# Pole-mounted 12 kV vacuum circuit breaker with disconnector

**Who and why**
- For rural network operators. Their crews must switch, isolate and lock off a three-phase overhead line from the ground.

**Electrical targets**
- 12 kV, 50 Hz, 630 A. It breaks 20 kA and carries 20 kA for 4 s and a 50 kA peak.
- Withstands 42 kV for one minute and a 75 kV impulse. Outdoor creepage is at least 300 mm.
- Duty: open, 0.3 s, close-open, 180 s, close-open, to IEC 62271-100. 10,000 operations.
- Ready to close again within 12 s of a closing.
- With the control supply dead it holds at 800 A and trips itself by 2,200 A.

**Use**
- One person works it with a hook stick, pulling at most 400 N, also without supply.
- Visible open gap of at least 180 mm, lockable with an 8 mm shackle.
- The disconnector must not move while the breaker is closed.

**Fit**
- Pole bracket: four M12 bolts, 590 mm apart along the line and 430 ±10 mm across it.
- Line connections: M12 lugs on the disconnector side, clamps for M20 studs on the other. Each may pull 500 N along the line. Earth: M12.
- Control supply: 220 V DC, fused at 6 A.
- Room in service: 1,100 mm along the line, 950 mm across. Height 950 mm isolator closed, 1,250 mm open.
- At most 210 kg, for the pole crane.
- Outdoors in rain and dust; control side IP54.

**Business**
- 1,500 a year. Works cost at most €3,200.
- We are a switchgear maker with sheet-metal and machine shops. Our deburring drum takes only stiff pieces up to about 300 mm; longer edges are hand work.

The designer's answer:

**1. Loads that set the design**

- The breaker must reclose 0.3 s after its first opening. Energy for that closing must therefore be stored while the breaker is still closed.
- Six terminals pull 500 N each. If the lines on one side break, 1.5 kN acts about 0.8 m above the bracket.
- 400 N on the hook stick is also the force with which someone will try to move a locked disconnector.

**2. A dry tank with the poles lying down**

- An oil-filled tank would insulate well in little space. This one holds about 100 litres (514 × 538 × 360 mm). Three quarters full, that adds some 65 kg to 180 kg, which breaks the 210 kg limit. So the tank stays dry, with laminate barriers giving each pole its own cell.
- A pole's case is 400 mm long and 204 mm high. Standing up, it would raise the breaker from 839 to about 1,035 mm, over the 950 allowed. The poles lie along the line.

**3. Everything hangs from the lid**

- Poles fixed to the tank floor would have to be joined to bushings and shaft through a closed lid. Instead the lid carries bushings, poles, main shaft and mechanism, so gap and wipe are set in the open.
- The hood is stainless 304, because each of its six holes rings a single 630 A conductor and magnetic steel would heat. Tank and end plates ring none and are mild steel, which serves the cost aim.

**4. Outer bushings splayed 12°**

- Poles sit 175 mm apart, blades 247 mm. The bolted-up blade sets then stand about 175 mm apart in air. At pole pitch they would be near 104 mm, below the 120 mm that 75 kV asks for.
- One bushing serves all six places. Slotted spades and picked shims take up the error at each pole.

**5. Contact force and stroke**

- The contacts open 11 mm. Drawn wipe is 4.5 mm; play and bending take about 1.2, leaving 3.3.
- The contact spring gives 1,230 N at touch and, at 129 N/mm, about 1,660 N closed.
- A bell crank (arms 80 and 50 mm) turns the vertical pull of a pair of glass-epoxy links into this push. Each pair carries about 1,040 N.

**6. A spring closes it, not a solenoid**

- Closing takes 47 J in about 30 ms, or 1.6 kW before losses. The supply's fuse is rated for 220 V × 6 A = 1.3 kW, and the supply may be dead, which leaves only the hook stick.
- The closing spring works from 1,490 down to 390 N. Contact springs take 14 J and the opening spring 12 J; the rest moves masses and covers friction.
- Motor and hook-stick ring each drive the same ratchet by their own pawl. The motor makes 200 rpm × 17/41 = 83 strokes a minute, and a charge needs up to 13 strokes: 9.4 s.

**7. A light trip**

- The closed shaft pushes back with about 126 N·m, which is 2.5 kN on the latch roller at 50 mm.
- The claw's pivot lies 12 mm beside that force and its tail is 85 mm long, so the half-shaft holds only about 360 N.
- Transformers on the line feed two overcurrent releases directly, so tripping needs no supply.

**8. Disconnector**

- Each blade is a pair of 36 × 4.76 mm copper bars: 343 mm², 1.8 A/mm².
- The lever's eyes are 320 mm from its shaft. Closing needs an estimated 100 N·m near the end of travel, where the effective arm is 302 mm: about 330 N. A 250 mm lever would need about 425 N.
- The front bearing alone locates the shaft, and the rear one floats.

**9. Interlock**

- A sprung wedge drops into a notch at each end of the disconnector's travel. The sector must push it back 6 mm to leave.
- With the breaker closed, a lobe on the main shaft stands 0.5 mm behind the wedge's slide. The lobe is concentric, so pushing on it can't turn the shaft.
- With the blades part way, a finger on the same slide blocks the closing latch.

**Making**

- **Tank, lid, box, frame:** mostly laser-cut and folded sheet, with some sawn bar, angle and tube, welded and painted; tank walls get a pressed rib. Where hands meet the edges of pieces too long or limp for the drum, these get a 0.3 mm break by brush.
- **Bushings:** turned studs of silver-bearing copper, epoxy gelled round them, injected silicone sheds, die-cast aluminium flanges. 9,000 a year carries the tools.
- **Pole cases:** hot-pressed SMC with 1.5° draft. Both halves are alike, with pockets at both ends, so one mould serves.
- **Levers and contacts:** bell cranks are investment cast, main-shaft cranks and copper line contacts forged, blades and crank cheeks stamped.
- **Mechanism:** plates are laser-cut, with all seats bored in one set-up. Cam, ratchet and pawls are cut, milled and case-hardened; the bores of cam and ratchet are then ground.
- **Bought:** gear motor, damper, bearings, seals, microswitches, relay, foil links, socket, terminals, fasteners.

**Assembly**

1. Weld and paint tank and lid; fit the barriers.
2. Fit damper, cranks, main shaft and opening spring in the lid.
3. Add transformers, bushings and bench-built poles; set gap and wipe.
4. Bolt the lid to the tank.
5. Add interlock and disconnector frame. Slide the shaft in from the front through its cranks, then fit clamps, rods and blades.
6. Fit the box and build up the mechanism. Trip releases and motor follow after its front plate, so that they also come out from the front. Wire it and hang the door.
7. Pin on the lever, push on the terminal caps, test.

**Check against the brief**

- **Breaking, carrying, withstand, duty, 10,000 operations:** to be tested; no field has been calculated, nor the temperature rise at 630 A. Both must be before release; the 90 °C below is assumed. Stressed bare copper should stay below 200 °C. At 20 kA for 4 s, starting at 90 °C, foil links of 300 mm² would reach about 225 °C. These have 67 × 6 mm, or 402 mm²: at 50 A/mm² they reach about 160 °C, but their bow is a third stiffer. The 245 mm² stud threads, held to M20 by the brief, may reach about 310 °C, so the studs are of silver-bearing copper, which stays hard through such a heating. Whether the clamped joints and silicone caps stand it isn't shown: the heat that clamp and stud draw off has to be worked out, and the buyer asked for a thicker stem if that isn't enough.
- **Creepage 300 mm:** met; about 390 on the posts.
- **Ready within 12 s:** met by calculation at rated voltage, 9.4 s. At 85%, the least that IEC 62271-1 allows, it is about 11 s if the motor slows in step; its speed there has to be measured.
- **Holds 800 A, trips by 2,200 A:** to be tested on the outer phases; estimated 950 and 1,900 A. Missed for an earth fault on the middle phase alone: it has no release, and needs an outside relay and a live supply. A third overcurrent release must go on the middle transformer; room for it beside the other two has to be found.
- **Hook stick:** the 400 N limit is to be tested: about 330 N for the lever, 240 N for the charging ring. The lever figure assumes greased contacts, so the grease must be renewed. The small rings are a weak spot: the rod's end stands in them and leaves room for a hook of only 14 mm. They must be made larger, to suit the crews' hooks.
- **Open gap 180 mm:** met; about 208, from the line contact to the pull rod's metal sleeve.
- **Padlock:** the 9 mm holes take the shackle; hanging the lock from the ground is to be tested.
- **No movement while closed:** to be tested at 400 N. The lobe stops the wedge after 0.5 mm, so the shaft can still rock by about 1°.
- **Bracket, lines, earth, supply:** met. The control circuits draw about 2.2 A at most in use. The 15 × 40 mm slots allow ±14 mm across the line.
- **Terminal pull 500 N:** to be tested; the stud's thread sees about 60 MPa.
- **Room:** met. 997 mm along the line with the lever in mid-swing, 836 across, 839 high closed and about 1,120 open.
- **Mass 210 kg:** met on the estimate of 180 kg; to be weighed.
- **IP54:** to be tested.
- **Cost:** not costed; parts and labour have to be priced against the €3,200 before release. Served by the mild-steel tank, one bushing for six places, one case mould, one pivot shaft for five pivots and bought drives.
- **Weaknesses:** a pole can be changed only by lifting the lid, long edges cost hand work, and bare live parts are guarded only by their height. That hazard stays open: the operator has yet to give the bracket's least height from its clearance rules for bare 12 kV lines. A mounting sheet, still to be written, must state it, and have both lines dead and earthed before anyone climbs to the box.

**To do next**

The model that follows doesn't have these yet:

1. Tripping on the middle phase: holds up release.
2. Larger rings for tripping and closing.

design.py (build123d, millimetres) builds the pieces and their assembly, and ends with product, the parts list, where each made piece names the folder of its shop programs. Its other words: bodies: what moves as one, the first standing still; joins: how the copies of a body hold; joints: a tree, each at 0 in the pose drawn; stops: copies that meet at the end of a range; loops: pins that close a linkage; couples: gears, screws, belts and cables; followers: pushed along until they touch; springs: their two ends; order: each copy with the way it comes from, and how far; show: about six seconds of the product at work; stands: false if it is held, hung or bolted down; mounted: what a wall, door or bench holds; carries: the load of its use; yearly: how many are made in a year; spec: the ratings, loads, sizes and flows of such a product; drives: what moves each axis; harnesses: wires and cables with their ends, holds and runs, cut to length; fills: oil, gas, sand, potting or vacuum in a vessel, not drawn. Part 1 of 7:

FILE: design.py
"""Outdoor pole-mounted vacuum circuit breaker, 12 kV 630 A 20 kA, with knife disconnector.

Drawn with the breaker open, its closing spring charged and the disconnector closed.
The lines run along x and the three phases stand along y, the mechanism box at -y.
Points of the linkages are (x, z); their angles count anticlockwise, seen from the front.
"""
from math import acos, asin, atan2, copysign, cos, degrees, dist, hypot, pi, radians, sin, sqrt, tan

from build123d import *


# Stock sheet and plate
FOIL, CAP_T, BOX_T, WALL, ARM_T, HOOD_T = 0.91, 1.21, 1.9, 3.04, 3.42, 4.76
T3, T5, T6, T8, T10, T13, T16 = 3.04, 4.76, 6.35, 7.94, 9.53, 12.7, 15.88
TIGHT = 0.03  # holes for pressed pins and bearings are reamed so much under size
WASHER_T = 1.6  # ISO 7089 M6 and M8
FORGE_DRAFT = 5
EDGE_BREAK = 0.3  # pieces that are too long or too limp for the tumbler have their cut edges brushed
RELIEF_W, RELIEF_DEEP, RELIEF_R = 1.3, 0.6, 0.5  # run-out of the wheel at a hardened shoulder
KEY_W, KEY_L, KEY_EDGE, KEY_SEAT, KEY_WAY = 8, 12, 0.4, 4, 3.3  # DIN 6885 8 x 7: its chamfer, depths in the shaft and in the hub
MILLED_R, BROACHED_R = 0.76, 0.6  # inside corners, which would crack in the quench if sharp

# Tank
TANK_X, TANK_Y, TANK_Z, RIM_Z = 260, 272, 40, 403  # half sizes, floor, underside of the rim
RIM_X, RIM_Y = 290, 298
RIM_BOLTS = [(sx * x, sy * y) for x, y in ((275, 285), (275, 95), (92, 285)) for sx in (-1, 1) for sy in (-1, 1)]
# Each wall is stiffened by one pressed rib: a rectangle with a leg toward each corner.
RIB_R, RIB_H, RIB_Z, RIB_SLOPE, RIB_CROWN, RIB_ROOT = 11, 7.5, 228, 48, 8.5, 4
RIB_END, RIB_SIDE = ((78, 51), (178, 157)), ((66, 51), (163, 157))  # corner of the rectangle, tip of the leg
RAIL_W, RAIL_H, RAIL_L = 49, 46, 556
MOUNT_X, MOUNT_Y, MOUNT_D, MOUNT_SLOT = 295, 215, 15, 40  # M12 bolts into the pole bracket
RAIL_HOLE_D, RAIL_HOLE_Y, RAIL_HOLE_Z = 13, 258, 26
EARTH = (-278, -184, 381)
DRAIN, DRAIN_D = (-215, 0), 12
# Barriers, slotted into each other, give each pole a cell of its own
BARRIER_YS, BARRIER_X, BARRIER_Y, BARRIER_TOP, BARRIER_BOLT = (-250, -87.5, 87.5, 250), 252, 264, 400, (240, 382)
BARRIER_T, BARRIER_SLOT, CELL_X, CELL_Z, HALVING_Z, TENON_W = 3, 3.2, 221, 70, 240, 60

# Lid: it carries the bushings, the poles, the mechanism and the disconnector
GASKET_T, GASKET_SET, GASKET_STOP_D = 4, T3, 16  # free, and squeezed down to its stops
FLANGE_Z = RIM_Z + T5 + GASKET_SET
HOOD_X, HOOD_Y, HOOD_Z0, HOOD_Z, HOOD_R = 228, TANK_Y - T5, FLANGE_Z + T5, 508, 8
CEILING = HOOD_Z - HOOD_T
GABLE_Z, GABLE_X = 544, (-150, 214)  # raised part of the front plate, behind the box
WIRE_TUBE, WIRE_TUBE_D, WIRE_TUBE_WALL, TIE_YS = (84, 490), 20, 2, range(-245, 200, 100)
LIFT_Y, HOOD_RIB_H = 105, 30
LIFT_XS, LIFT_EYE_D, LIFT_EYE_R, LIFT_EYE_H = (-60, 0), 24, 22, 24  # eyes over the centre of mass, with the disconnector and without it
STRAP, STRAP_W, STRAP_HALF = (2, 2), 10, [(-22, 0), (-13, 0), (-7, 5.2)]  # a tie bridge: thickness and radius, width, course

# Bushings; heights along a bushing count from the foot of its jacket
PHASES = (-1, 0, 1)
BUSHING_X, BUSHING_Y, BUSHING_Z, OUTER_Z, SPLAY = 157, 216, 564, 561, 12
JACKET_R, JACKET_H, RESIN_R = 23, 208, 19
BUSHING_SHEDS = [(44 + 41 * k, (48, 58)[k % 2]) for k in range(4)]  # height, radius
STUD_D, STUD_TOP, STUD_END, SPADE_T, SPADE_TOP = 24, 265, -334, 14, -276
SPADE_HOLES, SPADE_SLOT = (-294, -314), (12, 9)  # the slots let a pole be set 2 up or down
SPADE_SHIM = (20, 46, 1.52)  # wide, long, thick; each is picked from 0.3 to 2.66 to fill the gap to its terminal plate
TAIL_END, TAIL_RIBS = -272, (-235, -205, -175, -145)  # the resin covers the stud until it is over 125 from earthed metal in open air
FLANGE_W, FLANGE_PITCH, FLANGE_TOP, FLANGE_T = 102, 82, -10, 8
# A flange stands on four feet, which take the bolts' force. It is bonded on in a jig that holds them level with the resin's land
FOOT_D, FOOT_CORE, BOND_LINE = 18, (8.4, 7.4), 0.3
RESIN_COLLAR = (36, -28, -7)  # radius, from, to
RESIN_LAND = (37.5, 41)  # radii of the ring that stops on the seat, round the seal
# Hood, collars and seats each ring one 630 A conductor, so they are of non-magnetic steel, welded to the rest with 309L wire
SEAL_T, SEAT_TOP, SEAT_T, SEAT_BORE = 3, -30.5, T10, 58
COLLAR_D, COLLAR_WALL = 76.1, 3.6
CT_BORE, CT_D, CT_H, CT_EAR = 68, 120, 56, 47  # 600/5 A; the core's knee, at 26 V, is high enough to work a release
CT_COVER, CT_BUILD = 3, 3  # resin over the winding, winding over the core

# Poles, all
POLE_PITCH, POLE_Z = 175, 175
GAP, WIPE = 11, 4.5  # play and the bending of shaft and lid take about 1.2 of the wipe; the spring rod's thread in the stem sets the gap, by 3 each way
LIVE_EDGE = 2  # radius on the edges of live plates
PLATE_X, PLATE_W, PLATE_Z = BUSHING_X + SPADE_T / 2 + SPADE_SHIM[2], 90, (-22, 109)  # terminal plates: inner face; heights from the pole's axis
SHELL_X, SHELL_Z, SHELL_T, SHELL_DRAFT, SHELL_SCREWS = 200, (-77, 127), 5, 1.5, (-8, 42)
SHELL_SHUT_OFF = 4  # degrees: the lean of the shell's open end, where the halves of its mould shut on each other
LEDGE_L, LEDGE_W, LEDGE_H = 70, 4.5, 4.5  # a terminal plate sits between two ledges of each shell, which take the contact force
CONTACT_X, CONTACT_D, CONTACT_T = 108, 48, 8  # lengths in an interrupter count from the fixed contact's face
CERAMIC_D, CERAMIC_BORE, CERAMIC_L, CERAMIC_TOP = 80, 68, 62, 40
CERAMIC_END = CERAMIC_TOP - 2 * CERAMIC_L - FOIL
END_CAP_H, END_CAP_BORE, STEM_D, STEM_END, STEM_HOLE, COLLAR_L = 10, 30, 24, -133, 32, 10
CAP_LIP = (0.6, 4)  # thick, long; it yields before the ceramic is strained to a third of its strength
TERMINAL_HOLE, STEM_COLLAR_D = 41, 34
CONTACT_SLOT, CONTACT_SOCKET, STEM_KEYWAY = (15, 3.2), (12, 3), (5, 2.5, 55)  # beside the axis, wide; across, deep; wide, deep, long
SHIELD_D, SHIELD_Z, SHIELD_MOUTH, END_SHIELD_H, END_SHIELD_MOUTH, BRAZE_GAP = 62, (-44, 26), 42, 14, 46, 0.1
BELLOWS_D, BELLOWS_Z = (43, 32), (CERAMIC_END - END_CAP_H + CAP_T, -48)
BOW_W, BOW_T, BOW_DROP, BOW_R = 67, 6, 62, 20  # 402 mm2, for 20 kA in 4 s
# A slit clamp grips the moving stem's silvered end and carries the foil link; a spanner holds it while the rod's nut is tightened
STEM_CLAMP_T, STEM_CLAMP_Y, STEM_CLAMP_Z, FOIL_BOLTS = 18, (-22, 32), (-37, 18), [(-11, -26), (11, -26)]
PINCH_Y, PINCH_DEEP = 20, 40  # its bolt is tightened to 8 N m, 5 kN
SPRING_ROD_X, ROD_ENGAGED = CONTACT_X + STEM_END, 22
STEM_CLAMP_X = SPRING_ROD_X + 1
TRUNNION_X, TRUNNION_T, TRUNNION_W, TRUNNION_EDGE, TRUNNION_BORE = -116, 20, 40, 2, 12.2
TRUNNION_PIN, TRUNNION_SPARE = 12, 5  # its ways in the shells run on so far past each end of its stroke
CONTACT_SPRING = dict(wire=6.5, outer=38, active_coils=4.5, free_length=69.5, fitted_length=60)  # 1,230 N at touch, 1,660 N closed
SEAT_X = TRUNNION_X + TRUNNION_T / 2 + CONTACT_SPRING["fitted_length"]

# Main shaft and its linkage
MAIN, MAIN_D, SWING, OVERTRAVEL = (-63, 473), 25, 40, 1
CRANK_R, CRANK_T, CRANK_TIP, CRANK_HUB, CRANK_STEP, LINK_T = 36, 10, 11, 26, 21.5, 5
CRANK_BORE, BELL_HUB, BELL_BORE, FORK_W, FORK_AT, FORK_T = MAIN_D + 0.03, 28, 16, 12.1, 24, 7
BEARING_Y, HOUSING_D, HOUSING_L, HOUSING_BORE = 248, 58, 30, 46.99  # inner face of each 6005; its seat is M7
BELL_DROP = (GAP + WIPE) / 2 / sin(radians(8.9))  # the bell cranks swing 8.9 degrees each way
DAMPER_Y, OPENING_Y, DAMPER_STROKE, DAMPER_SEAT, DOWN_CRANK = -88, 72, 11.5, 30, -90 - SWING / 2

# Disconnector
SHAFT, SHAFT_D, SHAFT_Y, CENTRE_HOLE, THROW = (-338, 479), 30, (-529, 283), 2.5, 82  # the open lever hangs clear of the door's swing
OVERHANG_D, SHAFT_SEAT_D = 32, SHAFT_D - 0.1  # the overhang is painted; what bushes and hubs slide over is zinc-plated
BLADE_PITCH, BLADE_Z, BLADE_H, BLADE_TIP, TONGUE_T = 247, 803, 36, -524, 12
HINGE_X, ROD_X, CLAMP_BOLT_X, RIDGE_X = -198, -307, -471, -509
# Ridges, tongues and hinge faces are greased with a contact grease for silver, -40 to 130 C; so are the interlock's nose and guides
RIDGE, HINGE_HOLE, TONGUE_L = (22, 8, 1), 10.2, 38  # a blade's line of contact: long, wide, high; between the ridges the tongue has 380 mm2, for 20 kA in 4 s
TONGUE_LEAD = (15, 1.5)  # the ramp that spreads the blades: long, deep
KNEE = (-428, 451)  # crank pin
FRAME_Y, FRAME_W, FRAME_Z, FRAME_END = 270, 26, 536, -255  # outer face of the arms, their flanges, top, bolted end
BEAM_X, BEAM_Z, ARM_Z, FRAME_BOLT, FRAME_BOLT_Y = (-565, -505), 476, 435, 32, 286
BEAM_T, BEAM_R, ARM_PLATE_T, BRACKET_T, BRACKET_H, JOINT_W, JOINT_Y = 6, 8, T6, T8, 88, 40, 301
BEAM_TUBE, BEAM_TUBE_Z = (40, 3), 509  # across, wall
POST_X, POST_H, POST_R, POST_BOLT, FITTING_H = -527, 229, 22, 13.5, 42
POST_SHEDS = [(35 + 41 * k, (44, 38)[k % 2]) for k in range(5)]
PAD_X, PAD_W, PAD_T = (-616, -484), 50, 8
PAD_HOLE_X = PAD_X[0] + 20
ROD_SHEDS = [(73 + 41 * k, (34, 27)[k % 2]) for k in range(5)]  # from the blade's pin
ROD_NECK, ROD_CAP = 44, 56
ROD_SOCKET, ROD_GRIP, ROD_CORE_D, POST_CORE_D = 50, 36, 16, 30
CLAMP_R, CLAMP_H, CLAMP_LUG, CLAMP_SCREWS = 17, 46, 15, ((24, 11), (24, 35))  # the bolts are tightened to 8 N m, 5 kN each
CLAMP_FOOT_L, CLAMP_FEET = 66, [(40, 12), (50, 14)]  # of the middle clamp and of the outer ones, for 20 kA in 4 s
CLAMP_WEB, CLAMP_SLIT, CLAMP_RELIEF = 7, 2, (20.5, 5)  # the relief clears the end of the stem's thread
BEARING_PLATE, BEARING_SCREW = 70, 27
# The front bearing alone locates the shaft, between the sector and the first hub, with 1.2 of end play; the rear one floats
SHAFT_BUSH, BUSH_FLANGE, BUSH_GRIP, THRUST_RING = (34, SHAFT_D + 0.2, 9), (42, 5.5), 0.08, (42, 31, 5)
CRANK_HUB_ENDS, CRANK_HUB_PIN, CRANK_HUB_COLLAR, CHEEK_R = (-27, 14), -19, 44, (28, 13)  # from the middle of a crank
LEVER_R, LEVER_TILT, LEVER_Y, LEVER_W, EYE_D, EYE_BORE = 320, 19.5, -519, (53, 38), 59, 44
HUB_D, HUB_L, HUB_PIN, DISC_R, DISC_D = 40, 32, 21, 265, 45
BLADE_SPRING = dict(wire=3, outer=18, active_coils=3, free_length=23, fitted_length=19)  # 280 N: 220 N on each ridge, and over 300 N at 50 kA
HINGE_SPRING = dict(wire=4, outer=20, active_coils=2.5, free_length=27.5, fitted_length=24)  # 770 N
BLADE_SPACER = (16, 10.4, TONGUE_T - 2)  # across, bore, long; the closed blades bow 0.5 each and stay clear of it
GUARD_W, GUARD_Y, GUARD_Z, GUARD_SCREWS = 40, -298, 501, [(-12, -282), (12, -282)]
BOND_D, BOND_STUD_L, BOND_LUG_T, BOND_BOSS, BOND_BOSS_D = 10, 18, 3, (-490, 513), 22  # the shaft's earth lead, M10
BOND_CURL = [(-284, 458), (-330, 423)]  # where the fitter leads it

# Detent, stops and interlock of the disconnector
SECTOR_R, SECTOR_Y, SECTOR_HUB, HORN_R, HORN_SPAN, CREST_R = 37, -282.5, 24, 48, 36, 5
STOP_BLOCK, BAR_BUSH = (30, 25, 38), (18, 16, 25)  # wide, high, long; across, bore, long
HASP_X, HASP_R, HASP_HOLE = 52, 11, 9  # a padlock passes the sector's tail and the front arm's ear while the blades are open
LOCK_BAR_D, LOCK_STEM_D, LOCK_THREAD_L, LOCK_ENGAGED, TOMMY_HOLE = 15.8, 10, 28, 16, (5, 80)  # the hole turns the bar to set it: across, from the nose
WEDGE_ANGLE, WEDGE_R, LOCK_STROKE = 50, 3, 6  # the nose's flanks stand so many degrees off its axis
LOCK_GUIDE_X, LOCK_GUIDE_D = -150, LOCK_STEM_D + 1
LOCK_CAM_R, LOCK_LOBE_R, LOCK_LOBE_SPAN, LOCK_LOBE_ANGLE, LOCK_GAP = 20, 32, 30, 130, 0.5  # the gap to the slide is set with the breaker closed
SLIDE_HEAD, SLIDE_W, SLIDE_REST = (28, 20), 15, (22, 20)  # long, high; its strip; the rest's reach and height
FINGER, FINGER_D, FINGER_GAP, LATCH_HORN_W, SLOT_COVER = (40, 484), 8, 0.6, 8, (30, 8.2, 4.5)

# Mechanism box
BOX_X, BOX_BACK, BOX_FRONT, BOX_Z = (-143, 224), -300, -453, 242
ROOF_Z = (562, 537)  # top of the sides, at the back and at the front
DOOR_X, DOOR_Y, DOOR_Z, DOOR_LIP = (-148, 229), -459, (242, 527), 28
DOOR_HINGE, HINGE_PITCH, DOOR_SCREW = (-462, 242.5), 143.5, (-443, 512)  # (y, z)
# A door screw seats on its boss, 2 inside the lip, and its head stands in the lip's slot; the foam is squeezed to 4
DOOR_BOSS_T, DOOR_SLOT, DOOR_FOAM_T = 1, (14, 10.6), 6
BOX_MID = sum(BOX_X) / 2
HINGE_XS = [BOX_MID + k * HINGE_PITCH for k in (-1, 0, 1)]
LEAF_SCREWS = [(-7, 16), (7, 16)]
POINTER_L, POINTER_TILT, POINTER_Y = 86, -11, -465
# The pointer's spindle ends in a cup, whose notch finds a pin on the main shaft as the door shuts
SPINDLE_L, SPINDLE_CUP, SPINDLE_FLATS = 38, (36, 28, 21), 6.2  # the cup: across, bore, deep
SPINDLE_SLOT, SPINDLE_MOUTH, NOTCH_ANGLE = (4.8, 18), (24, 10), -20  # each wide, deep; the notch lies level at half swing
MAIN_END, POINTER_PIN, POINTER_PIN_Y = -445, (4, 26), -440
FLAG_PLATE, NAME_PLATE = (-40, 372, 170, 108), (160, 421, 108, 67)  # middle, width, height
SOCKET = (-118, -365)  # (x, y)
SOCKET_TOP, SOCKET_CUPS = 11, [*(polar(9, 36 * k) for k in range(10)), *(polar(4.2, 60 * k) for k in range(6))]
LARGE_RING, SMALL_RING = (36, 6, 177), (11, 4, 221)  # radius, wire, height of the middle
BOX_BOLTS, LINTEL_Z = [(-124, 506), (110, 497), (204, 432), (-128, 451)], 520

# Spring mechanism; depths count forward from the rear plate
SPACER_L, INSIDE, PLATE_FOOT, PLATE_TOP, PLATE_RIGHT = 5, 58, 254, 519, 218
REAR_Y, FRONT = BOX_BACK - BOX_T - SPACER_L - T8, INSIDE + T8
LEVER_AT, CAM_AT, LATCH_AT, RATCHET_AT, MOTOR_PAWL_AT, CHARGER_AT, DISC_AT, SPRING_AT = 1.3, 15, 32, 39.9, 49.8, 51.2, 70.3, 111
PILLARS, PILLAR_D = [(30, 505), (207, 400), (207, 268), (-62, 283)], 18
PIVOT_D, PIVOT_SPIGOT, STOP_D, LEVER_STOP_D, LEVER_ARM_W, LATCH_SPIGOT, MAIN_JOURNAL, MAIN_BUSH = 12, 10, 8, 16, 24, 12, MAIN_D - 0.04, (28, MAIN_D, 10)
HK1010, HK1616, HK2010 = (10, 14, 10), (16, 22, 16), (20, 26, 10)  # needle bearings: bore, outside, width
CAMSHAFT, CAM_BORE, ROLLER_ARM, ROLLER_R, ROLLER_W, ROLLER_BORE = (3, 418), 25, 60, 11, 10, 13.96
CAM_RISE, CAM_NOSE = (8, 128), 148  # degrees of the camshaft after its release; in the dwell, 7 ms, the half-shaft turns home
CAM_CLEAR = 0.25  # degrees of the main shaft: the cam stays so far short of each stop

# Closing spring on its strut, and the prop that holds it charged
SPRING_POST, THROW_R, PAST_CENTRE, DISC_RIM, DISC_LOBE = (203, 498), 25, 6, 37, (9, 353)
EYE_PIN_D, STRUT_EYE, STRUT_SEAT, STRUT_SPIGOT = 16, (34, 20), (50, 5), (35, 6)  # each across, long
STRUT_STUD, STRUT_THREAD_L, STRUT_ROD, STRUT_TUBE, STRUT_BORE = (8, 19), 14, (15.88, 110), (32, 100), (16, 88)
CLOSE_PIVOT_X, CLOSE_SWING, PROP_ARM, PROP_ROLLER_D, PROP_ROLLER_BORE, PROP_PIN_D = 140, 8, 40, 18, 8, 7.95

# The closing lock stands over the prop's end until the open main lever lifts its tail
CLOSE_LOCK, CLOSE_LOCK_KNEE, CLOSE_LOCK_TIP, CLOSE_LOCK_SOLE, CLOSE_LOCK_GAP = (8, 508), (-76, 501), 7, (9, 18), 1
PROP_HORN, LIFTER_ARM, LIFTER_D = (9, 13), 33, 6  # the horn: wide, high

# Charging: one pawl for the ring, one for the motor, and one that holds the wheel
TEETH, TOOTH_TIP, TOOTH_ROOT, TOOTH_R, TOOTH_LAND, UNDERCUT = 24, 55, 47.5, 1.6, 1.5, 1.6  # land and undercut in degrees of the wheel
PAWL_PIN_D, PAWL_PIN_SEAT = 8, 7
PEG_BOSS_R = 6  # round the spring's peg in a case-hardened pawl
NOSE_R, NOSE_SEAT = 1.8, (50.5, 1.2)  # a pawl's nose in a gullet: radius, degrees behind the tooth's tip
HAND_TOOTH, MOTOR_TOOTH, HOLD_TOOTH = 356, 281, 206  # the last tooth for each pawl, with the spring charged
STOPS_SHORT, SLIPS_BACK = 2, 3  # degrees: the last stroke ends before the prop; the wheel settles on the holding pawl
HOLD_PIVOT, CHARGER, CHARGER_SWING, CHARGER_HUB, PAWL_ARM, RING_ARM, TAIL_ARM, TAIL_R, TAIL_ANGLE = (-26, 349), (110, 320), 23, 15, 50, 115, 30, 7, -26
MODULE, PINION_TEETH, GEAR_TEETH, BACKLASH, PINION_W, PINION_HUB, MOTOR_SHAFT_D = 1.5, 17, 41, 0.08, 12, (20, 9), 12
MOTOR, ECCENTRIC_R, ECCENTRIC_E, ECCENTRIC_RIM, GEAR_BUSH, DOWEL_D = (170, 310), 20, 10, (22, 1.3), (14, 15), 5

# Tripping: a claw holds the main lever, and a half-shaft holds the claw
LATCH_ARM, LATCH_ANGLE = 50, 225  # the main lever's second roller, breaker closed
CLAW_ROLLER, CLAW_BITE, CLAW_PLAY, CLAW_SWING, CLAW_BORE, CLAW_TAIL, CLAW_CLEAR = (12, 34), 3, 0.2, 18, 16, 85, 0.4
HALF_D = 12
HALF_LAP, HALF_FREE, TRIP_SWING = 18, 12.5, 18.5  # degrees from latched: its flat lies level, the claw is free, full swing
HALF_COLLAR, PADDLE_SEAT, PADDLE_X, PADDLE_AT, BAR_NOSE_X, BAR_NOSE_R, BAR_H, BAR_SWING = (20, 13.7), 7.8, (-50, 24), (3.7, 28), 20, 4, 10, 1.8
COIL_H, COIL_W, COIL_AXIS, COIL_STROKE, COIL_PIN, PLUNGER_D, CORE_L = 48, 35, 22, 8, 7, 16, 18  # COIL_PIN: the push pin above the yoke, at rest
TRIP_COIL_Z, TRIP_COILS, CLOSE_COIL_X = 302, (-23, 13, 58), 100  # shunt trip, then two overcurrent releases
YOKE_EAR, YOKE_WINDOW = (9.5, 18), (5, 77, 312)  # the ear is screwed on from the front: wide, high; the releases come out by the window: from, to, top
CORE_POCKET = (6.5, 12)  # across, deep; it takes the spring of an overcurrent release

# Pull rods, switches and terminals
TRIP_PULL_X, TRIP_STROKE, TRIP_COLLAR_Z, TRIP_ROD_LEAN = -127, 11.5, 291, 12  # the rod leans so many degrees as it goes in past its stop
PULL_ARM, PULL_TIP, PULL_D, PULL_HEAD, GUIDE_D, GUIDE_BORE, GUIDE_THREAD, GUIDE_L, GUIDE_NUT = 50, 8, 10, (18, 3), 14, 10.2, 12, 30, 7
CLOSE_HEAD = (24, 3)  # wider, since the long closing rod sways more
MOTOR_HOLES, MOTOR_PILOT, MOTOR_H = [(x, y) for x in (-28, 17) for y in (-21, 21)], 30, 56
TERMINAL_RAIL, TERMINAL_RAIL_L, TERMINALS, BRIDGED, END_STOP_W = (-68, 316), 120, 19, (9, 13), 8  # a bridge joins a terminal to its two neighbours
SHORTED, BRIDGE_ROW = (14, 15, 18, 19), 2.5  # the shorting bridge stands in the terminals' second row of shafts
TERMINAL_W, TERMINAL_L, TERMINAL_H, TERMINAL_ENTRY = 5.2, 47.7, 47.5, 20
RELAY, RELAY_H, RELAY_SCREWS = (-118, 403), 35, [(0, -19), (0, 19)]
RELAY_PINS = {"12": (-5, 8.9), "22": (5, 8.9), "14": (-5, 4.3), "24": (5, 4.3), "11": (-5, -1.7), "21": (5, -1.7), "A1": (-7.1, -8.9), "A2": (7.1, -8.9)}
UPPER_LOOM, LOWER_LOOM, LOOM_X, TIE_SPAN = 368, 268, 118, 13  # a cable tie passes two holes in the front plate
TIES = {"window": (LOOM_X, 450, 90), "drop": (LOOM_X, 388, 90), "currents": (34, UPPER_LOOM - TIE_SPAN, 0),  # x, z, angle of the loom
        "coil": (LOOM_X - TIE_SPAN, 388, 90), "limit": (34, UPPER_LOOM, 0), "disc": (-10, UPPER_LOOM, 0),
        "supply": (-56, UPPER_LOOM, 0), "signals": (-80, UPPER_LOOM, 0), "switches": (-97, 394, 90),
        "socket": (-76, LOWER_LOOM, 0), "overcurrent": (-8, LOWER_LOOM, 0)}
EARTH_STUDS, DOOR_STUD = [(-80, -428), (-52, -428)], (130, 256)  # on the floor (x, y), on the door
LUG_TOP = 1.8  # an earth wire's ring lies on the stud's flange
AUX_SWITCHES, AUX_CAM_R, SWITCH_LIFT, SWITCH_T = 3, 14, 2.3, 10.3
SWITCH_TABS = {"common": (-9, -11.5), "break": (17.4, 4.5), "make": (17.4, -1.5)}
SWITCH_HINGE, SWITCH_BUTTON, SWITCH_HOLES, SWITCH_TILT = (-11.5, 8.2), (6.3, 10.85), ((-11.1, 5.15), (11.1, -5.15)), 6.9
PAWL_SPAN, RETURN_SPAN = 50, 62  # between the pins of the small springs
ANCHOR_D, ANCHOR_NECK = 5, 2.8  # DIN 1469
TORSION_WIRE, TORSION_R, TORSION_PITCH, TORSION_LEGS, TORSION_PRELOAD = 1.2, 7.2, 1.35, (42, 22), 60
SLEEVE, SHAFT_SLEEVE_L, PAWL_SLEEVE_L = (16, PIVOT_D + 0.4), 21.5, 30  # they keep the torsion springs in their places

UP = (Align.CENTER, Align.CENTER, Align.MIN)
DOWN = (Align.CENTER, Align.CENTER, Align.MAX)


def polar(r, angle, about=(0, 0)):
    return about[0] + r * cos(radians(angle)), about[1] + r * sin(radians(angle))


def heading(a, b):
    return degrees(atan2(b[1] - a[1], b[0] - a[0]))


def seen_from(origin, point, turn=0):
    """A point in the coordinates of a pivot, turned about it."""
    return polar(dist(origin, point), heading(origin, point) + turn)


def swung(point, angle, about):
    return polar(dist(about, point), heading(about, point) + angle, about)


def shifted(points, by):
    return [(u + by[0], v + by[1]) for u, v in points]


def apex(a, ra, b, rb):
    """The point ra from a and rb from b, on the left of the way from a to b."""
    d = dist(a, b)
    return polar(ra, heading(a, b) + degrees(acos((ra**2 + d**2 - rb**2) / (2 * ra * d))), a)


def tooth_back(angle):
    """Foot and crest of the slope that leads up to the ratchet's tooth at this angle."""
    return polar(TOOTH_ROOT, angle - TOOTH_PITCH - UNDERCUT), polar(TOOTH_TIP, angle - TOOTH_LAND)


def seated(angle):
    """The middle of a pawl's nose that bears on the tooth at this angle."""
    return polar(NOSE_SEAT[0], angle + NOSE_SEAT[1], CAMSHAFT)


def riding(pivot, reach, angle):
    """The heading of a pawl whose nose lies on the back of the tooth at this angle."""
    foot, crest = shifted(tooth_back(angle), CAMSHAFT)
    course = heading(foot, crest)
    along, aside = seen_from(polar(NOSE_R + 0.02, course - 90, foot), pivot, -course)
    return course + heading((copysign(sqrt(reach**2 - aside**2), along), aside), (0, 0))


def leaning(arbor, pin, d):
    """The heading of a torsion spring's long leg, which leans on a pin."""
    return heading(arbor, pin) - degrees(asin((TORSION_R + (TORSION_WIRE + d) / 2) / dist(arbor, pin)))


# Places that follow from the sizes
CRANK_PIN = polar(CRANK_R, -SWING / 2, MAIN)
BELL = (TRUNNION_X + (GAP + WIPE) / 2, POLE_Z + BELL_DROP)
BELL_PIN = (CRANK_PIN[0], BELL[1] + CRANK_PIN[1] - MAIN[1])
LINK_L = CRANK_PIN[1] - BELL_PIN[1]
DOWN_PIN = polar(CRANK_R, DOWN_CRANK, MAIN)
DAMPER_X = DOWN_PIN[0] - CRANK_TIP - 22.5 + DAMPER_STROKE  # front of the damper's body
OPENING_PIN = (-203, DOWN_PIN[1])
ROD_PIN = (ROD_X, BLADE_Z)
ROD_L = dist(KNEE, ROD_PIN)
HASP = (HASP_X, -STOP_BLOCK[1] / 2 - HASP_R)
STOP_BLOCK_X = FRAME_END - ARM_PLATE_T - STOP_BLOCK[2]
SLIDE_FACE, SLIDE_FOOT = MAIN[0] - LOCK_LOBE_R - LOCK_GAP, HOOD_Z0 + SLIDE_REST[1]
LOCK_BAR = (SHAFT[0] + SECTOR_R - LOCK_STROKE, SLIDE_FACE - SLIDE_HEAD[0] + LOCK_ENGAGED)  # x of its two ends
WEDGE_APEX = WEDGE_R - WEDGE_R / sin(radians(WEDGE_ANGLE))  # where the flanks would meet, from the nose's tip
CAM_ROLLER = polar(ROLLER_ARM, -SWING / 2, MAIN)
LATCHED, LATCH_ROLLER = (polar(LATCH_ARM, angle, MAIN) for angle in (LATCH_ANGLE, LATCH_ANGLE - SWING))
OPEN_STOP, SHUT_STOP = (polar((LEVER_ARM_W + LEVER_STOP_D) / 2, angle + side, polar(36, angle, MAIN)) for angle, side in ((LATCH_ANGLE - SWING, -90), (SWING / 2 + OVERTRAVEL, 90)))
TRIP_PIVOT = polar(CLAW_ROLLER[0], LATCH_ANGLE, polar(CLAW_ROLLER[1], LATCH_ANGLE + 90, LATCHED))  # beside the line of the latched force, which opens the claw
HALF_SHAFT = polar(CLAW_TAIL, 270, TRIP_PIVOT)
CLAW_ANGLE, CLAW_EDGE = LATCH_ANGLE - 180 + CLAW_SWING, 270 - degrees(asin(HALF_D / 2 / CLAW_TAIL)) + CLAW_SWING  # of its mouth and of its tail's face, open
TRIP_STOP, TRIP_SPRING_PIN = polar(STOP_D / 2, CLAW_EDGE + 90, polar(55, CLAW_EDGE, TRIP_PIVOT)), polar(18.5, 175, TRIP_PIVOT)
BAR_NOSE = (HALF_SHAFT[0] + BAR_NOSE_X, HALF_SHAFT[1] - PADDLE_SEAT - BOX_T - BAR_NOSE_R)
TRIP_HEAD_Z = HALF_SHAFT[1] - PADDLE_SEAT + 0.5
THROW_ANGLE = heading(CAMSHAFT, SPRING_POST) - PAST_CENTRE
THROW_PIN = polar(THROW_R, THROW_ANGLE, CAMSHAFT)
PROP_PIN, CLOSE_PIVOT = ((x, CAMSHAFT[1] + PROP_ARM) for x in (CAMSHAFT[0], CLOSE_PIVOT_X))
CLOSE_PULL, CLOSE_SPRING_PIN = (polar(r, 0, CLOSE_PIVOT) for r in (PULL_ARM, 38))
CLOSE_STOP, LIFT_STOP = (CLOSE_PIVOT[0] - 22, CLOSE_PIVOT[1] - 10), swung((CLOSE_PIVOT[0] - 80, CLOSE_PIVOT[1] + 10), -CLOSE_SWING, CLOSE_PIVOT)
LIFTER, CLOSE_LOCK_PEG = polar(LIFTER_ARM, LATCH_ANGLE - SWING, MAIN), polar(20, 135, CLOSE_LOCK)
CLOSE_LOCK_SWING = heading(CLOSE_LOCK, swung(LIFTER, SWING, MAIN)) - heading(CLOSE_LOCK, LIFTER)
TOOTH_PITCH, CHARGER_UP, CHARGER_DOWN = 360 / TEETH, 180 - CHARGER_SWING / 2, 180 + CHARGER_SWING / 2
PAWL_PIN, RING_PIN = (polar(r, CHARGER_UP, CHARGER) for r in (PAWL_ARM, RING_ARM))
PAWL_ANCHOR, RETURN_PIN = polar(80, CHARGER_UP - 2.5, CHARGER), polar(TAIL_ARM, TAIL_ANGLE, CHARGER)
CHARGER_EDGE = CHARGER_DOWN - degrees(asin((CHARGER_HUB - PULL_TIP) / RING_ARM))  # the long arm's underside, pulled down
CHARGER_STOPS = [polar(r + STOP_D / 2, angle + side, polar(along, angle, CHARGER)) for r, angle, side, along in ((TAIL_R, TAIL_ANGLE, -90, 22), (CHARGER_HUB, CHARGER_EDGE, 90, 26))]
HOOK_L = dist(polar(PAWL_ARM, CHARGER_DOWN, CHARGER), seated(HAND_TOOTH + STOPS_SHORT))
HOOK_ANGLE = riding(PAWL_PIN, HOOK_L, HAND_TOOTH + 2 * TOOTH_PITCH)
PAWL_SPRING_PIN = apex(PAWL_ANCHOR, PAWL_SPAN, PAWL_PIN, 48)
GEAR = polar(MODULE * (PINION_TEETH + GEAR_TEETH) / 2, 90, MOTOR)
PUSHED_TO = seated(MOTOR_TOOTH + STOPS_SHORT)
MOTOR_PAWL_L, MOTOR_PAWL_EYE = dist(GEAR, PUSHED_TO) - ECCENTRIC_E, polar(ECCENTRIC_E, 0, GEAR)
MOTOR_PAWL_ANGLE = riding(MOTOR_PAWL_EYE, MOTOR_PAWL_L, MOTOR_TOOTH + 2 * TOOTH_PITCH)
MOTOR_PAWL_PIN = polar(58, MOTOR_PAWL_ANGLE, MOTOR_PAWL_EYE)
HOLD_L = dist(HOLD_PIVOT, seated(HOLD_TOOTH + STOPS_SHORT + SLIPS_BACK))
HOLD_ANGLE = riding(HOLD_PIVOT, HOLD_L, HOLD_TOOTH + TOOTH_PITCH)
HALF_LEG, HOLD_LEG = leaning(HALF_SHAFT, PILLARS[-1], PILLAR_D), leaning(HOLD_PIVOT, TRIP_STOP, STOP_D)
TORSION_SPREAD = HALF_FREE - HALF_LEG  # the short leg lies on the paddle
TORSION_TURNS = 4.5 + TORSION_SPREAD / 360
HOLD_SPRING_PIN = polar(TORSION_R + (TORSION_WIRE + DOWEL_D) / 2, HOLD_LEG + TORSION_SPREAD - 90, polar(18, HOLD_LEG + TORSION_SPREAD, HOLD_PIVOT))
# Trip, close and charge by hand: the underside of the rod's head, the depth of the arm that it pulls, the ring
PULLS = [((TRIP_PULL_X, TRIP_HEAD_Z), CAM_AT, SMALL_RING), (polar(PULL_TIP, 90, CLOSE_PULL), LATCH_AT, SMALL_RING), (polar(PULL_TIP, 90, RING_PIN), CHARGER_AT, LARGE_RING)]
PULL_HOLES = [(x, REAR_Y - depth + PULL_D / 2 + 0.5) for (x, _), depth, _ in PULLS]
# Ends of the small springs: the pin that moves, its anchor, their depth
PAWL_SPRINGS = [(PAWL_SPRING_PIN, PAWL_ANCHOR, 34.4), (TRIP_SPRING_PIN, polar(PAWL_SPAN, 246, TRIP_SPRING_PIN), 29.4),
                (CLOSE_SPRING_PIN, polar(PAWL_SPAN, 115, CLOSE_SPRING_PIN), 44.4), (CLOSE_LOCK_PEG, polar(PAWL_SPAN, 193, CLOSE_LOCK_PEG), 27)]
RETURN_SPRINGS = [(pin, polar(RETURN_SPAN, angle, pin), 44.4) for pin, angle in ((RETURN_PIN, 224), (MOTOR_PAWL_PIN, 70))]

# Springs; one that pulls is measured over its loops
STRUT_END = STRUT_EYE[1] + STRUT_SEAT[1]
CLOSING_SPRING = dict(wire=7, outer=50, active_coils=14, free_length=208, fitted_length=dist(THROW_PIN, SPRING_POST) - 2 * STRUT_END)  # 1,490 N to 390 N, 47 J; it closes the gap at 0.7 m/s
TRIP_ROD_SPRING = dict(wire=1.2, outer=17, active_coils=8, free_length=50, fitted_length=TRIP_COLLAR_Z - BOX_Z - BOX_T - GUIDE_NUT)
RESTRAINT_SPRING = dict(wire=0.5, outer=6, active_coils=12, free_length=31, fitted_length=CORE_POCKET[1] + COIL_STROKE)  # 3 N: the plunger stays down to 950 A, and trips by 1,900 A
OPENING_SPRING = dict(wire=4.5, outer=34, active_coils=13, free_length=116, fitted_length=dist(DOWN_PIN, OPENING_PIN) + 10 + 4.5)
PAWL_SPRING = dict(wire=0.8, outer=8, active_coils=30, free_length=37, fitted_length=PAWL_SPAN + ANCHOR_NECK + 0.8)
RETURN_SPRING = dict(wire=1.2, outer=10, active_coils=26, free_length=48, fitted_length=RETURN_SPAN + ANCHOR_NECK + 1.2)
LOCK_SPRING = dict(wire=2.5, outer=16, active_coils=16, free_length=90, fitted_length=60)  # 260 N, which holds the sector with 9 N m before any friction


# Sketches and placing

def outline(points, plane=Plane.XY):
    """A closed outline through (u, v) or (u, v, corner radius)."""
    with BuildSketch(plane) as sketch:
        with BuildLine():
            Polyline(*[p[:2] for p in points], close=True)
        make_face()
        for u, v, radius in (p for p in points if len(p) == 3):
            fillet(sketch.vertices().sort_by_distance((u, v, 0))[0], radius)
    return sketch.sketch


def bent(points, t, radius, plane=Plane.XY):
    """The section of a bent sheet: one face runs through the points, and the metal lies on its left."""
    ways = [heading(a, b) for a, b in zip(points, points[1:])]
    near, far = [points[0]], [polar(t, ways[0] + 90, points[0])]
    for point, before, after in zip(points[1:], ways, ways[1:]):
        turn = (after - before + 180) % 360 - 180
        near.append((*point, radius + t * (turn > 0)))
        far.append((*polar(t / cos(radians(turn / 2)), before + turn / 2 + 90, point), radius + t * (turn < 0)))
    return outline([*near, points[-1], polar(t, ways[-1] + 90, points[-1]), *far[::-1]], plane)


def arm(a, ra, b, rb, plane=Plane.XY):
    """Two round ends and the tangents between them."""
    way, side = heading(a, b), degrees(acos((ra - rb) / dist(a, b)))
    with BuildSketch(plane) as sketch:
        with BuildLine():
            ThreePointArc(polar(ra, way + side, a), polar(ra, way + 180, a), polar(ra, way - side, a))
            Line(polar(ra, way - side, a), polar(rb, way - side, b))
            ThreePointArc(polar(rb, way - side, b), polar(rb, way, b), polar(rb, way + side, b))
            Line(polar(rb, way + side, b), polar(ra, way + side, a))
        make_face()
    return sketch.sketch


def holes(d, *places):
    """Round holes in the sketch that is open."""
    with Locations(*places):
        Circle(d / 2, mode=Mode.SUBTRACT)


def blend(flat, radius):
    """Rounds the inside corners of the sketch that is open."""
    face, ways = flat.face(), range(2, 360, 5)
    fillet([v for v in face.outer_wire().vertices() if sum(face.is_inside(polar(0.1, a, (v.X, v.Y))) for a in ways) > len(ways) / 2 + 1], radius)


def break_edges(sheet, t, by, hole=0):
    """Breaks the cut edges of the piece that is open, and of its holes of one diameter; by 0, it stays as cut."""
    if by:
        cuts = sheet.faces().filter_by(GeomType.PLANE).filter_by(lambda face: 2 * face.area < t * face.outer_wire().length)
        rims = sheet.edges().filter_by(GeomType.CIRCLE).filter_by(lambda edge: abs(2 * edge.radius - hole) < 0.01)
        chamfer(cuts.edges().filter_by(lambda edge: edge.length > 1.1 * t) + rims, by)


def keyed_bore(d, angle):
    """A bore with its keyway for a DIN 6885 key 8 x 7, in the sketch that is open."""
    Circle(d / 2, mode=Mode.SUBTRACT)
    RectangleRounded(d / 2 + KEY_WAY, KEY_W, BROACHED_R, angle, (Align.MIN, Align.CENTER), Mode.SUBTRACT)


def gear_teeth(teeth):
    """Involute teeth of 20 degrees, the first on the x axis."""
    pitch, pressure = MODULE * teeth / 2, radians(20)
    base, root, tip = pitch * cos(pressure), pitch - 1.25 * MODULE, pitch + MODULE

    def flank(r, side, k):
        lean = acos(min(base / r, 1))
        half = (pi * MODULE / 2 - BACKLASH) / (2 * pitch) + tan(pressure) - pressure - tan(lean) + lean
        return polar(r, 360 * k / teeth + side * degrees(half))

    with BuildSketch() as sketch:
        with BuildLine():
            for k in range(teeth):
                for side in (-1, 1):
                    ThreePointArc(*(flank(r, side, k) for r in (root, pitch, tip)))
                RadiusArc(flank(tip, 1, k), flank(tip, -1, k), tip)
                RadiusArc(flank(root, -1, k + 1), flank(root, 1, k), root)
        make_face()
    return sketch.sketch


def steps(z, *lengths):
    """The half section of a shaft that starts at z, from (diameter, z at which it ends), with both ends chamfered."""
    points, edge = [(0, z)], 0.5
    for d, end, *radius in lengths:
        points += [(d / 2, z, *radius), (d / 2, end, *radius)]
        z = end
    (r0, z0), (r1, z1) = points[1], points[-1]
    return outline([points[0], (r0 - edge, z0), (r0, z0 + edge), *points[2:-1], (r1, z1 - edge), (r1 - edge, z1), (0, z1)], Plane.XZ)


def up_to(d, shoulder):
    """A ground length of a shaft, with the relief at the shoulder where it ends."""
    return (d, shoulder - RELIEF_W), (d - 2 * RELIEF_DEEP, shoulder, RELIEF_R)


def on_from(shoulder, d, end):
    """A ground length of a shaft, with the relief at the shoulder where it begins."""
    return (d - 2 * RELIEF_DEEP, shoulder + RELIEF_W, RELIEF_R), (d, end)


def sheds(core, rows):
    """Points up a jacket of radius core, round each shed (height, radius)."""
    return [p for z, r in rows for p in ((core, z - 1.5, 2), (r, z - 1.5, 0.8), (r, z + 0.5, 0.8), (core, z + 5.5, 4))]


def turned(points):
    with BuildPart() as part:
        revolve(outline(points, Plane.XZ), Axis.Z)
    return part.part


def tube(outer, bore, length):
    with BuildPart() as part:
        Cylinder(outer / 2, length, align=UP)
        Hole(bore / 2)
    return part.part


def headed(d, length, across, high):
    """A rod that stands on its upset head."""
    return turned([(0, 0), (across / 2, 0, 0.5), (across / 2, high), (d / 2, high), (d / 2, length, 0.5), (0, length)])


def front(point, y, angle=0):
    """A place whose z looks at the viewer, with x turned by the angle."""
    return Location(Plane((point[0], y, point[1]), (cos(radians(angle)), 0, sin(radians(angle))), (0, -1, 0)))


def inside(point, depth, angle=0):
    """A place in the mechanism."""
    return front(point, REAR_Y - depth, angle)


def along_x(x, y, z, way=1):
    """A place whose z runs along the lines, with y up."""
    return Location(Plane((x, y, z), (0, way, 0), (way, 0, 0)))


def facing(side, point, y):
    """A place whose z looks to the front (-1) or to the back (1), with x to the right."""
    return front(point, y) * Rot(180 * (side > 0), 0, 0)


def bushing(row, phase):
    return Pos(row * BUSHING_X, phase * BUSHING_Y, OUTER_Z if phase else BUSHING_Z) * Rot(-phase * SPLAY, 0, 0)


def stud_y(phase, z):
    """Where a bushing's axis passes the height z."""
    return phase * (BUSHING_Y - (OUTER_Z - z) * tan(radians(SPLAY)))


FLIP = Rot(180, 0, 0)


# Tank

def ribbed_slab(width, rib, inset):
    """A slab whose face, with the rib, lies so far behind the wall's outside."""
    (cx, cy), (tx, ty) = rib
    r = RIB_R - inset * tan(radians(RIB_SLOPE / 2))
    face = Plane.XY.offset(-inset)
    with BuildPart() as slab:
        with Locations((0, (TANK_Z + RIM_Z) / 2 - RIB_Z, -inset)):
            Box(width, RIM_Z - TANK_Z, 2 * WALL, align=DOWN)
        with BuildSketch(face) as star:
            Rectangle(2 * (cx + r), 2 * (cy + r))
            for sx, sy in ((1, 1), (-1, 1), (-1, -1), (1, -1)):
                add(arm((sx * cx, sy * cy), r, (sx * tx, sy * ty), r))
            fillet([v for v in star.vertices() if abs(v.X) < cx + 2 * r], 2 * RIB_R - r)
        extrude(amount=RIB_H, taper=90 - RIB_SLOPE)
        run = RIB_H / tan(radians(RIB_SLOPE))
        with BuildSketch(face.offset(RIB_H)):
            RectangleRounded(2 * (cx - r + run), 2 * (cy - r + run), 1.5 * RIB_R - r + run)
        extrude(amount=-RIB_H, taper=90 - RIB_SLOPE, mode=Mode.SUBTRACT)
        fillet(slab.edges().group_by(Axis.Z)[-1], RIB_CROWN - inset)
        flats = slab.faces().filter_by(Plane.XY).filter_by_position(Axis.Z, -inset - 0.01, -inset + 0.01).sort_by(SortBy.AREA)
        fillet(flats[0].edges() + flats[1].inner_wires().edges(), RIB_ROOT + inset)
    return slab.part


def tank_wall(width, rib):
    """Origin in the middle of the rib, on the outer face."""
    with BuildPart() as wall:
        add(ribbed_slab(width, rib, 0))
        add(ribbed_slab(width, rib, WALL), mode=Mode.SUBTRACT)
    return wall.part


def make_tank_end(edge=EDGE_BREAK):
    """Its outer edges are the tank's corners."""
    with BuildPart() as wall:
        add(tank_wall(2 * TANK_X, RIB_END))
        if edge:
            outside = wall.faces().sort_by(SortBy.AREA)[-2:].sort_by(Axis.Z)[-1]
            chamfer(outside.outer_wire().edges().sort_by(Axis.Y)[:-1], edge)
    return wall.part


def make_tank_side():
    return tank_wall(2 * (TANK_Y - WALL), RIB_SIDE)


def make_tank_floor():
    with BuildPart() as floor:
        Box(2 * (TANK_X - WALL), 2 * (TANK_Y - WALL), WALL, align=UP)
        with Locations(DRAIN):
            Hole(DRAIN_D / 2 + 1)
    return floor.part


def make_drain_boss():
    return tube(36, DRAIN_D, T10)  # tapped M12 x 1.5


def bolted_frame(half_x, half_y, t, hole=9, edge=0):
    with BuildPart() as frame:
        with BuildSketch():
            RectangleRounded(2 * RIM_X, 2 * RIM_Y, 10)
            Rectangle(2 * half_x, 2 * half_y, mode=Mode.SUBTRACT)
            holes(hole, *RIM_BOLTS)
        extrude(amount=t)
        break_edges(frame, t, edge)
    return frame.part


def make_tank_rim(edge=EDGE_BREAK):
    return bolted_frame(TANK_X - WALL, TANK_Y - WALL, T5, edge=edge)


def make_lid_gasket():
    return bolted_frame(TANK_X - WALL, TANK_Y - WALL, GASKET_T, GASKET_STOP_D + 1)


def make_gasket_stop():
    return tube(GASKET_STOP_D, 9, GASKET_SET)


def make_lid_flange(edge=EDGE_BREAK):
    return bolted_frame(HOOD_X - HOOD_T, HOOD_Y, T5, edge=edge)

def make_base_rail(edge=EDGE_BREAK):
    with BuildPart() as rail:
        extrude(bent([(0, RAIL_H), (0, 0), (RAIL_W, 0)], T5, 6, Plane.XZ), RAIL_L / 2, both=True)
        with BuildSketch():
            with Locations(*[(MOUNT_X - TANK_X, s * MOUNT_Y) for s in (-1, 1)]):
                SlotOverall(MOUNT_SLOT, MOUNT_D, rotation=90)
        with BuildSketch(Plane.YZ):
            with Locations(*[(s * RAIL_HOLE_Y, RAIL_HOLE_Z) for s in (-1, 1)]):
                Circle(RAIL_HOLE_D / 2)
        extrude(amount=T5, mode=Mode.SUBTRACT)
        break_edges(rail, T5, edge, RAIL_HOLE_D)
    return rail.part


def lug(width, reach, hole, t):
    """A plate with a round end about its hole, and a square foot at y = -reach."""
    with BuildPart() as plate:
        with BuildSketch():
            Circle(width / 2)
            Rectangle(width, reach, align=(Align.CENTER, Align.MAX))
            holes(hole, (0, 0))
        extrude(amount=t)
    return plate.part


def make_earth_tab():
    return lug(24, RIM_Z - EARTH[2], 12, T13)  # tapped M12, for the earth wire's lug


def make_barrier_tab():
    return lug(24, TANK_X - WALL - BARRIER_BOLT[0], 6, T6)  # tapped M6


def barrier_sheet(half, foot, crossings, side):
    """An upright barrier, slotted upward (1) or downward (-1) where others cross it, in the sketch that is open."""
    add(outline([(-half, foot, 5), (half, foot, 5), (half, BARRIER_TOP, 5), (-half, BARRIER_TOP, 5)]))
    with Locations(*[(at, HALVING_Z + side * (BARRIER_TOP / 2 - BARRIER_SLOT / 3)) for at in crossings]):
        SlotOverall(BARRIER_TOP, BARRIER_SLOT, rotation=90, mode=Mode.SUBTRACT)


def make_phase_barrier():
    with BuildPart() as barrier:
        with BuildSketch():
            barrier_sheet(BARRIER_X, CELL_Z + BARRIER_SLOT / 2, (-CELL_X, CELL_X), -1)
            holes(6.6, *[(s * BARRIER_BOLT[0], BARRIER_BOLT[1]) for s in (-1, 1)])
        extrude(amount=BARRIER_T / 2, both=True)
    return barrier.part


def make_side_barrier():
    """It stands on two feet, held down by the phase barriers, and carries the floor barrier by its tenons."""
    with BuildPart() as barrier:
        with BuildSketch():
            barrier_sheet(BARRIER_Y, TANK_Z + WALL, BARRIER_YS, 1)
            with Locations((0, TANK_Z + WALL)):
                SlotOverall(2 * POLE_PITCH, 20, mode=Mode.SUBTRACT)  # the way to the drain
            with Locations(*[(phase * POLE_PITCH, CELL_Z) for phase in PHASES]):
                SlotCenterToCenter(TENON_W - 0.8, BARRIER_SLOT, mode=Mode.SUBTRACT)
        extrude(amount=BARRIER_T / 2, both=True)
    return barrier.part


def make_floor_barrier():
    """Four lands space it between the side barriers, and dew drains off between them and the tenons."""
    with BuildPart() as barrier:
        with BuildSketch() as flat:
            RectangleRounded(2 * (CELL_X - 8), 2 * BARRIER_Y, 5)
            with GridLocations(0, POLE_PITCH, 1, len(PHASES) - 1):
                RectangleRounded(2 * CELL_X - BARRIER_SLOT, TENON_W, 3)
            with GridLocations(0, POLE_PITCH, 1, len(PHASES)):
                RectangleRounded(2 * (CELL_X + 8), TENON_W, 3)
            blend(flat, 2.5)
        extrude(amount=BARRIER_T / 2, both=True)
    return barrier.part


# Lid

def make_hood():
    """Origin in the middle of its top."""
    drop = HOOD_Z0 - HOOD_Z
    with BuildPart() as hood:
        extrude(bent([(HOOD_X, drop), (HOOD_X, 0), (-HOOD_X, 0), (-HOOD_X, drop)], HOOD_T, HOOD_R, Plane.XZ), HOOD_Y, both=True)
        with Locations(*[(row * BUSHING_X, stud_y(phase, HOOD_Z)) for row in (-1, 1) for phase in PHASES]):
            Hole(31, HOOD_T)
    return hood.part


# The left end of both plates is an ear that carries the disconnector's frame
LID_EAR = [(8 - HOOD_X, HOOD_Z, 10), *((FRAME_END + BRACKET_T, SHAFT[1] + s * BRACKET_H / 2) for s in (1, -1)), (-HOOD_X, HOOD_Z0)]


def make_lid_front_plate(edge=EDGE_BREAK):
    left, right = GABLE_X
    with BuildPart() as plate:
        with BuildSketch():
            add(outline([(HOOD_X, HOOD_Z0), (HOOD_X, HOOD_Z, 10), (right, GABLE_Z, 10), (left, GABLE_Z, 10), *LID_EAR]))
            holes(HOUSING_D + 0.2, MAIN)
            holes(WIRE_TUBE_D + 0.2, WIRE_TUBE)
        extrude(amount=T5)
        break_edges(plate, T5, edge)
    return plate.part


def make_lid_rear_plate(edge=EDGE_BREAK):
    with BuildPart() as plate:
        with BuildSketch():
            add(outline([(HOOD_X, HOOD_Z0), (HOOD_X, HOOD_Z, HOOD_R + HOOD_T), *LID_EAR]))
            holes(HOUSING_D + 0.2, MAIN)
        extrude(amount=T5)
        break_edges(plate, T5, edge)
    return plate.part


def make_bearing_housing():
    """Seat of a 6005 bearing and its lip seal; the mouth is at z = 0."""
    seat, bore = BEARING_Y - TANK_Y, HOUSING_BORE / 2
    return turned([(24.3, 0), (HOUSING_D / 2, 0), (HOUSING_D / 2, -HOUSING_L), (21, -HOUSING_L), (21, seat), (bore, seat), (bore, -1.5)])


def make_collar():
    return tube(COLLAR_D, COLLAR_D - 2 * COLLAR_WALL, BUSHING_Z + SEAT_TOP - SEAT_T - HOOD_Z)


def make_slant_collar():
    """Its square end is at z = 0; the mitred one stands on the hood."""
    length = (OUTER_Z - HOOD_Z) / cos(radians(SPLAY)) + SEAT_TOP - SEAT_T
    with BuildPart() as collar:
        Cylinder(COLLAR_D / 2, 2 * length, align=DOWN)
        Hole(COLLAR_D / 2 - COLLAR_WALL)
        split(bisect_by=Plane(Pos(0, 0, -length) * Rot(-SPLAY, 0, 0)))
    return collar.part


def make_bushing_seat():
    with BuildPart() as seat:
        with BuildSketch():
            RectangleRounded(FLANGE_W, FLANGE_W, 10)
            holes(SEAT_BORE, (0, 0))
            holes(8, *GridLocations(FLANGE_PITCH, FLANGE_PITCH, 2, 2))  # tapped M8
        extrude(amount=SEAT_T)
    return seat.part


def make_box_boss():
    length = -TANK_Y - BOX_BACK
    with BuildPart() as boss:
        revolve(steps(0, (20, length)), Axis.Z)
        Hole(4)  # tapped M8
    return boss.part


def make_wire_tube():
    return tube(WIRE_TUBE_D, WIRE_TUBE_D - 2 * WIRE_TUBE_WALL, -REAR_Y - HOOD_Y + 4)  # leads the transformers' wires into the box


def make_tie_bridge():
    """A strap on two feet at y = 0; a cable tie passes under it"""
    with BuildPart() as bridge:
        extrude(bent([*STRAP_HALF, *((-x, y) for x, y in STRAP_HALF[::-1])], *STRAP), STRAP_W / 2, both=True)
    return bridge.part


def make_lifting_lug():
    left, right, top = LIFT_XS[0] - LIFT_EYE_R, LIFT_XS[1] + LIFT_EYE_R, LIFT_EYE_H + LIFT_EYE_R
    with BuildPart() as plate:
        with BuildSketch():
            add(outline([(left, 0), (right, 0), (right, top, LIFT_EYE_R), (left, top, LIFT_EYE_R)]))
            holes(LIFT_EYE_D, *((x, LIFT_EYE_H) for x in LIFT_XS))
        extrude(amount=T8)
    return plate.part


def make_hood_rib():
    """It runs under the lifting lugs from one end plate to the other"""
    with BuildPart() as rib:
        Box(HOOD_RIB_H, 2 * HOOD_Y, T6, align=UP)
    return rib.part


def joint_plate(top, t):
    """One of the two plates by which an arm is bolted to the lid; origin on the axis of the interlock bar."""
    edge = FRAME_BOLT_Y - JOINT_Y
    with BuildPart() as plate:
        with BuildSketch():
            with Locations((edge + JOINT_W / 2, (top - BRACKET_H / 2) / 2)):
                RectangleRounded(JOINT_W, top + BRACKET_H / 2, 2)
            holes(BAR_BUSH[0], (0, 0))
            holes(9, (0, FRAME_BOLT), (0, -FRAME_BOLT))
        extrude(amount=t / 2, both=True)
    return plate.part


def make_frame_bracket():
    return joint_plate(BRACKET_H / 2, BRACKET_T)
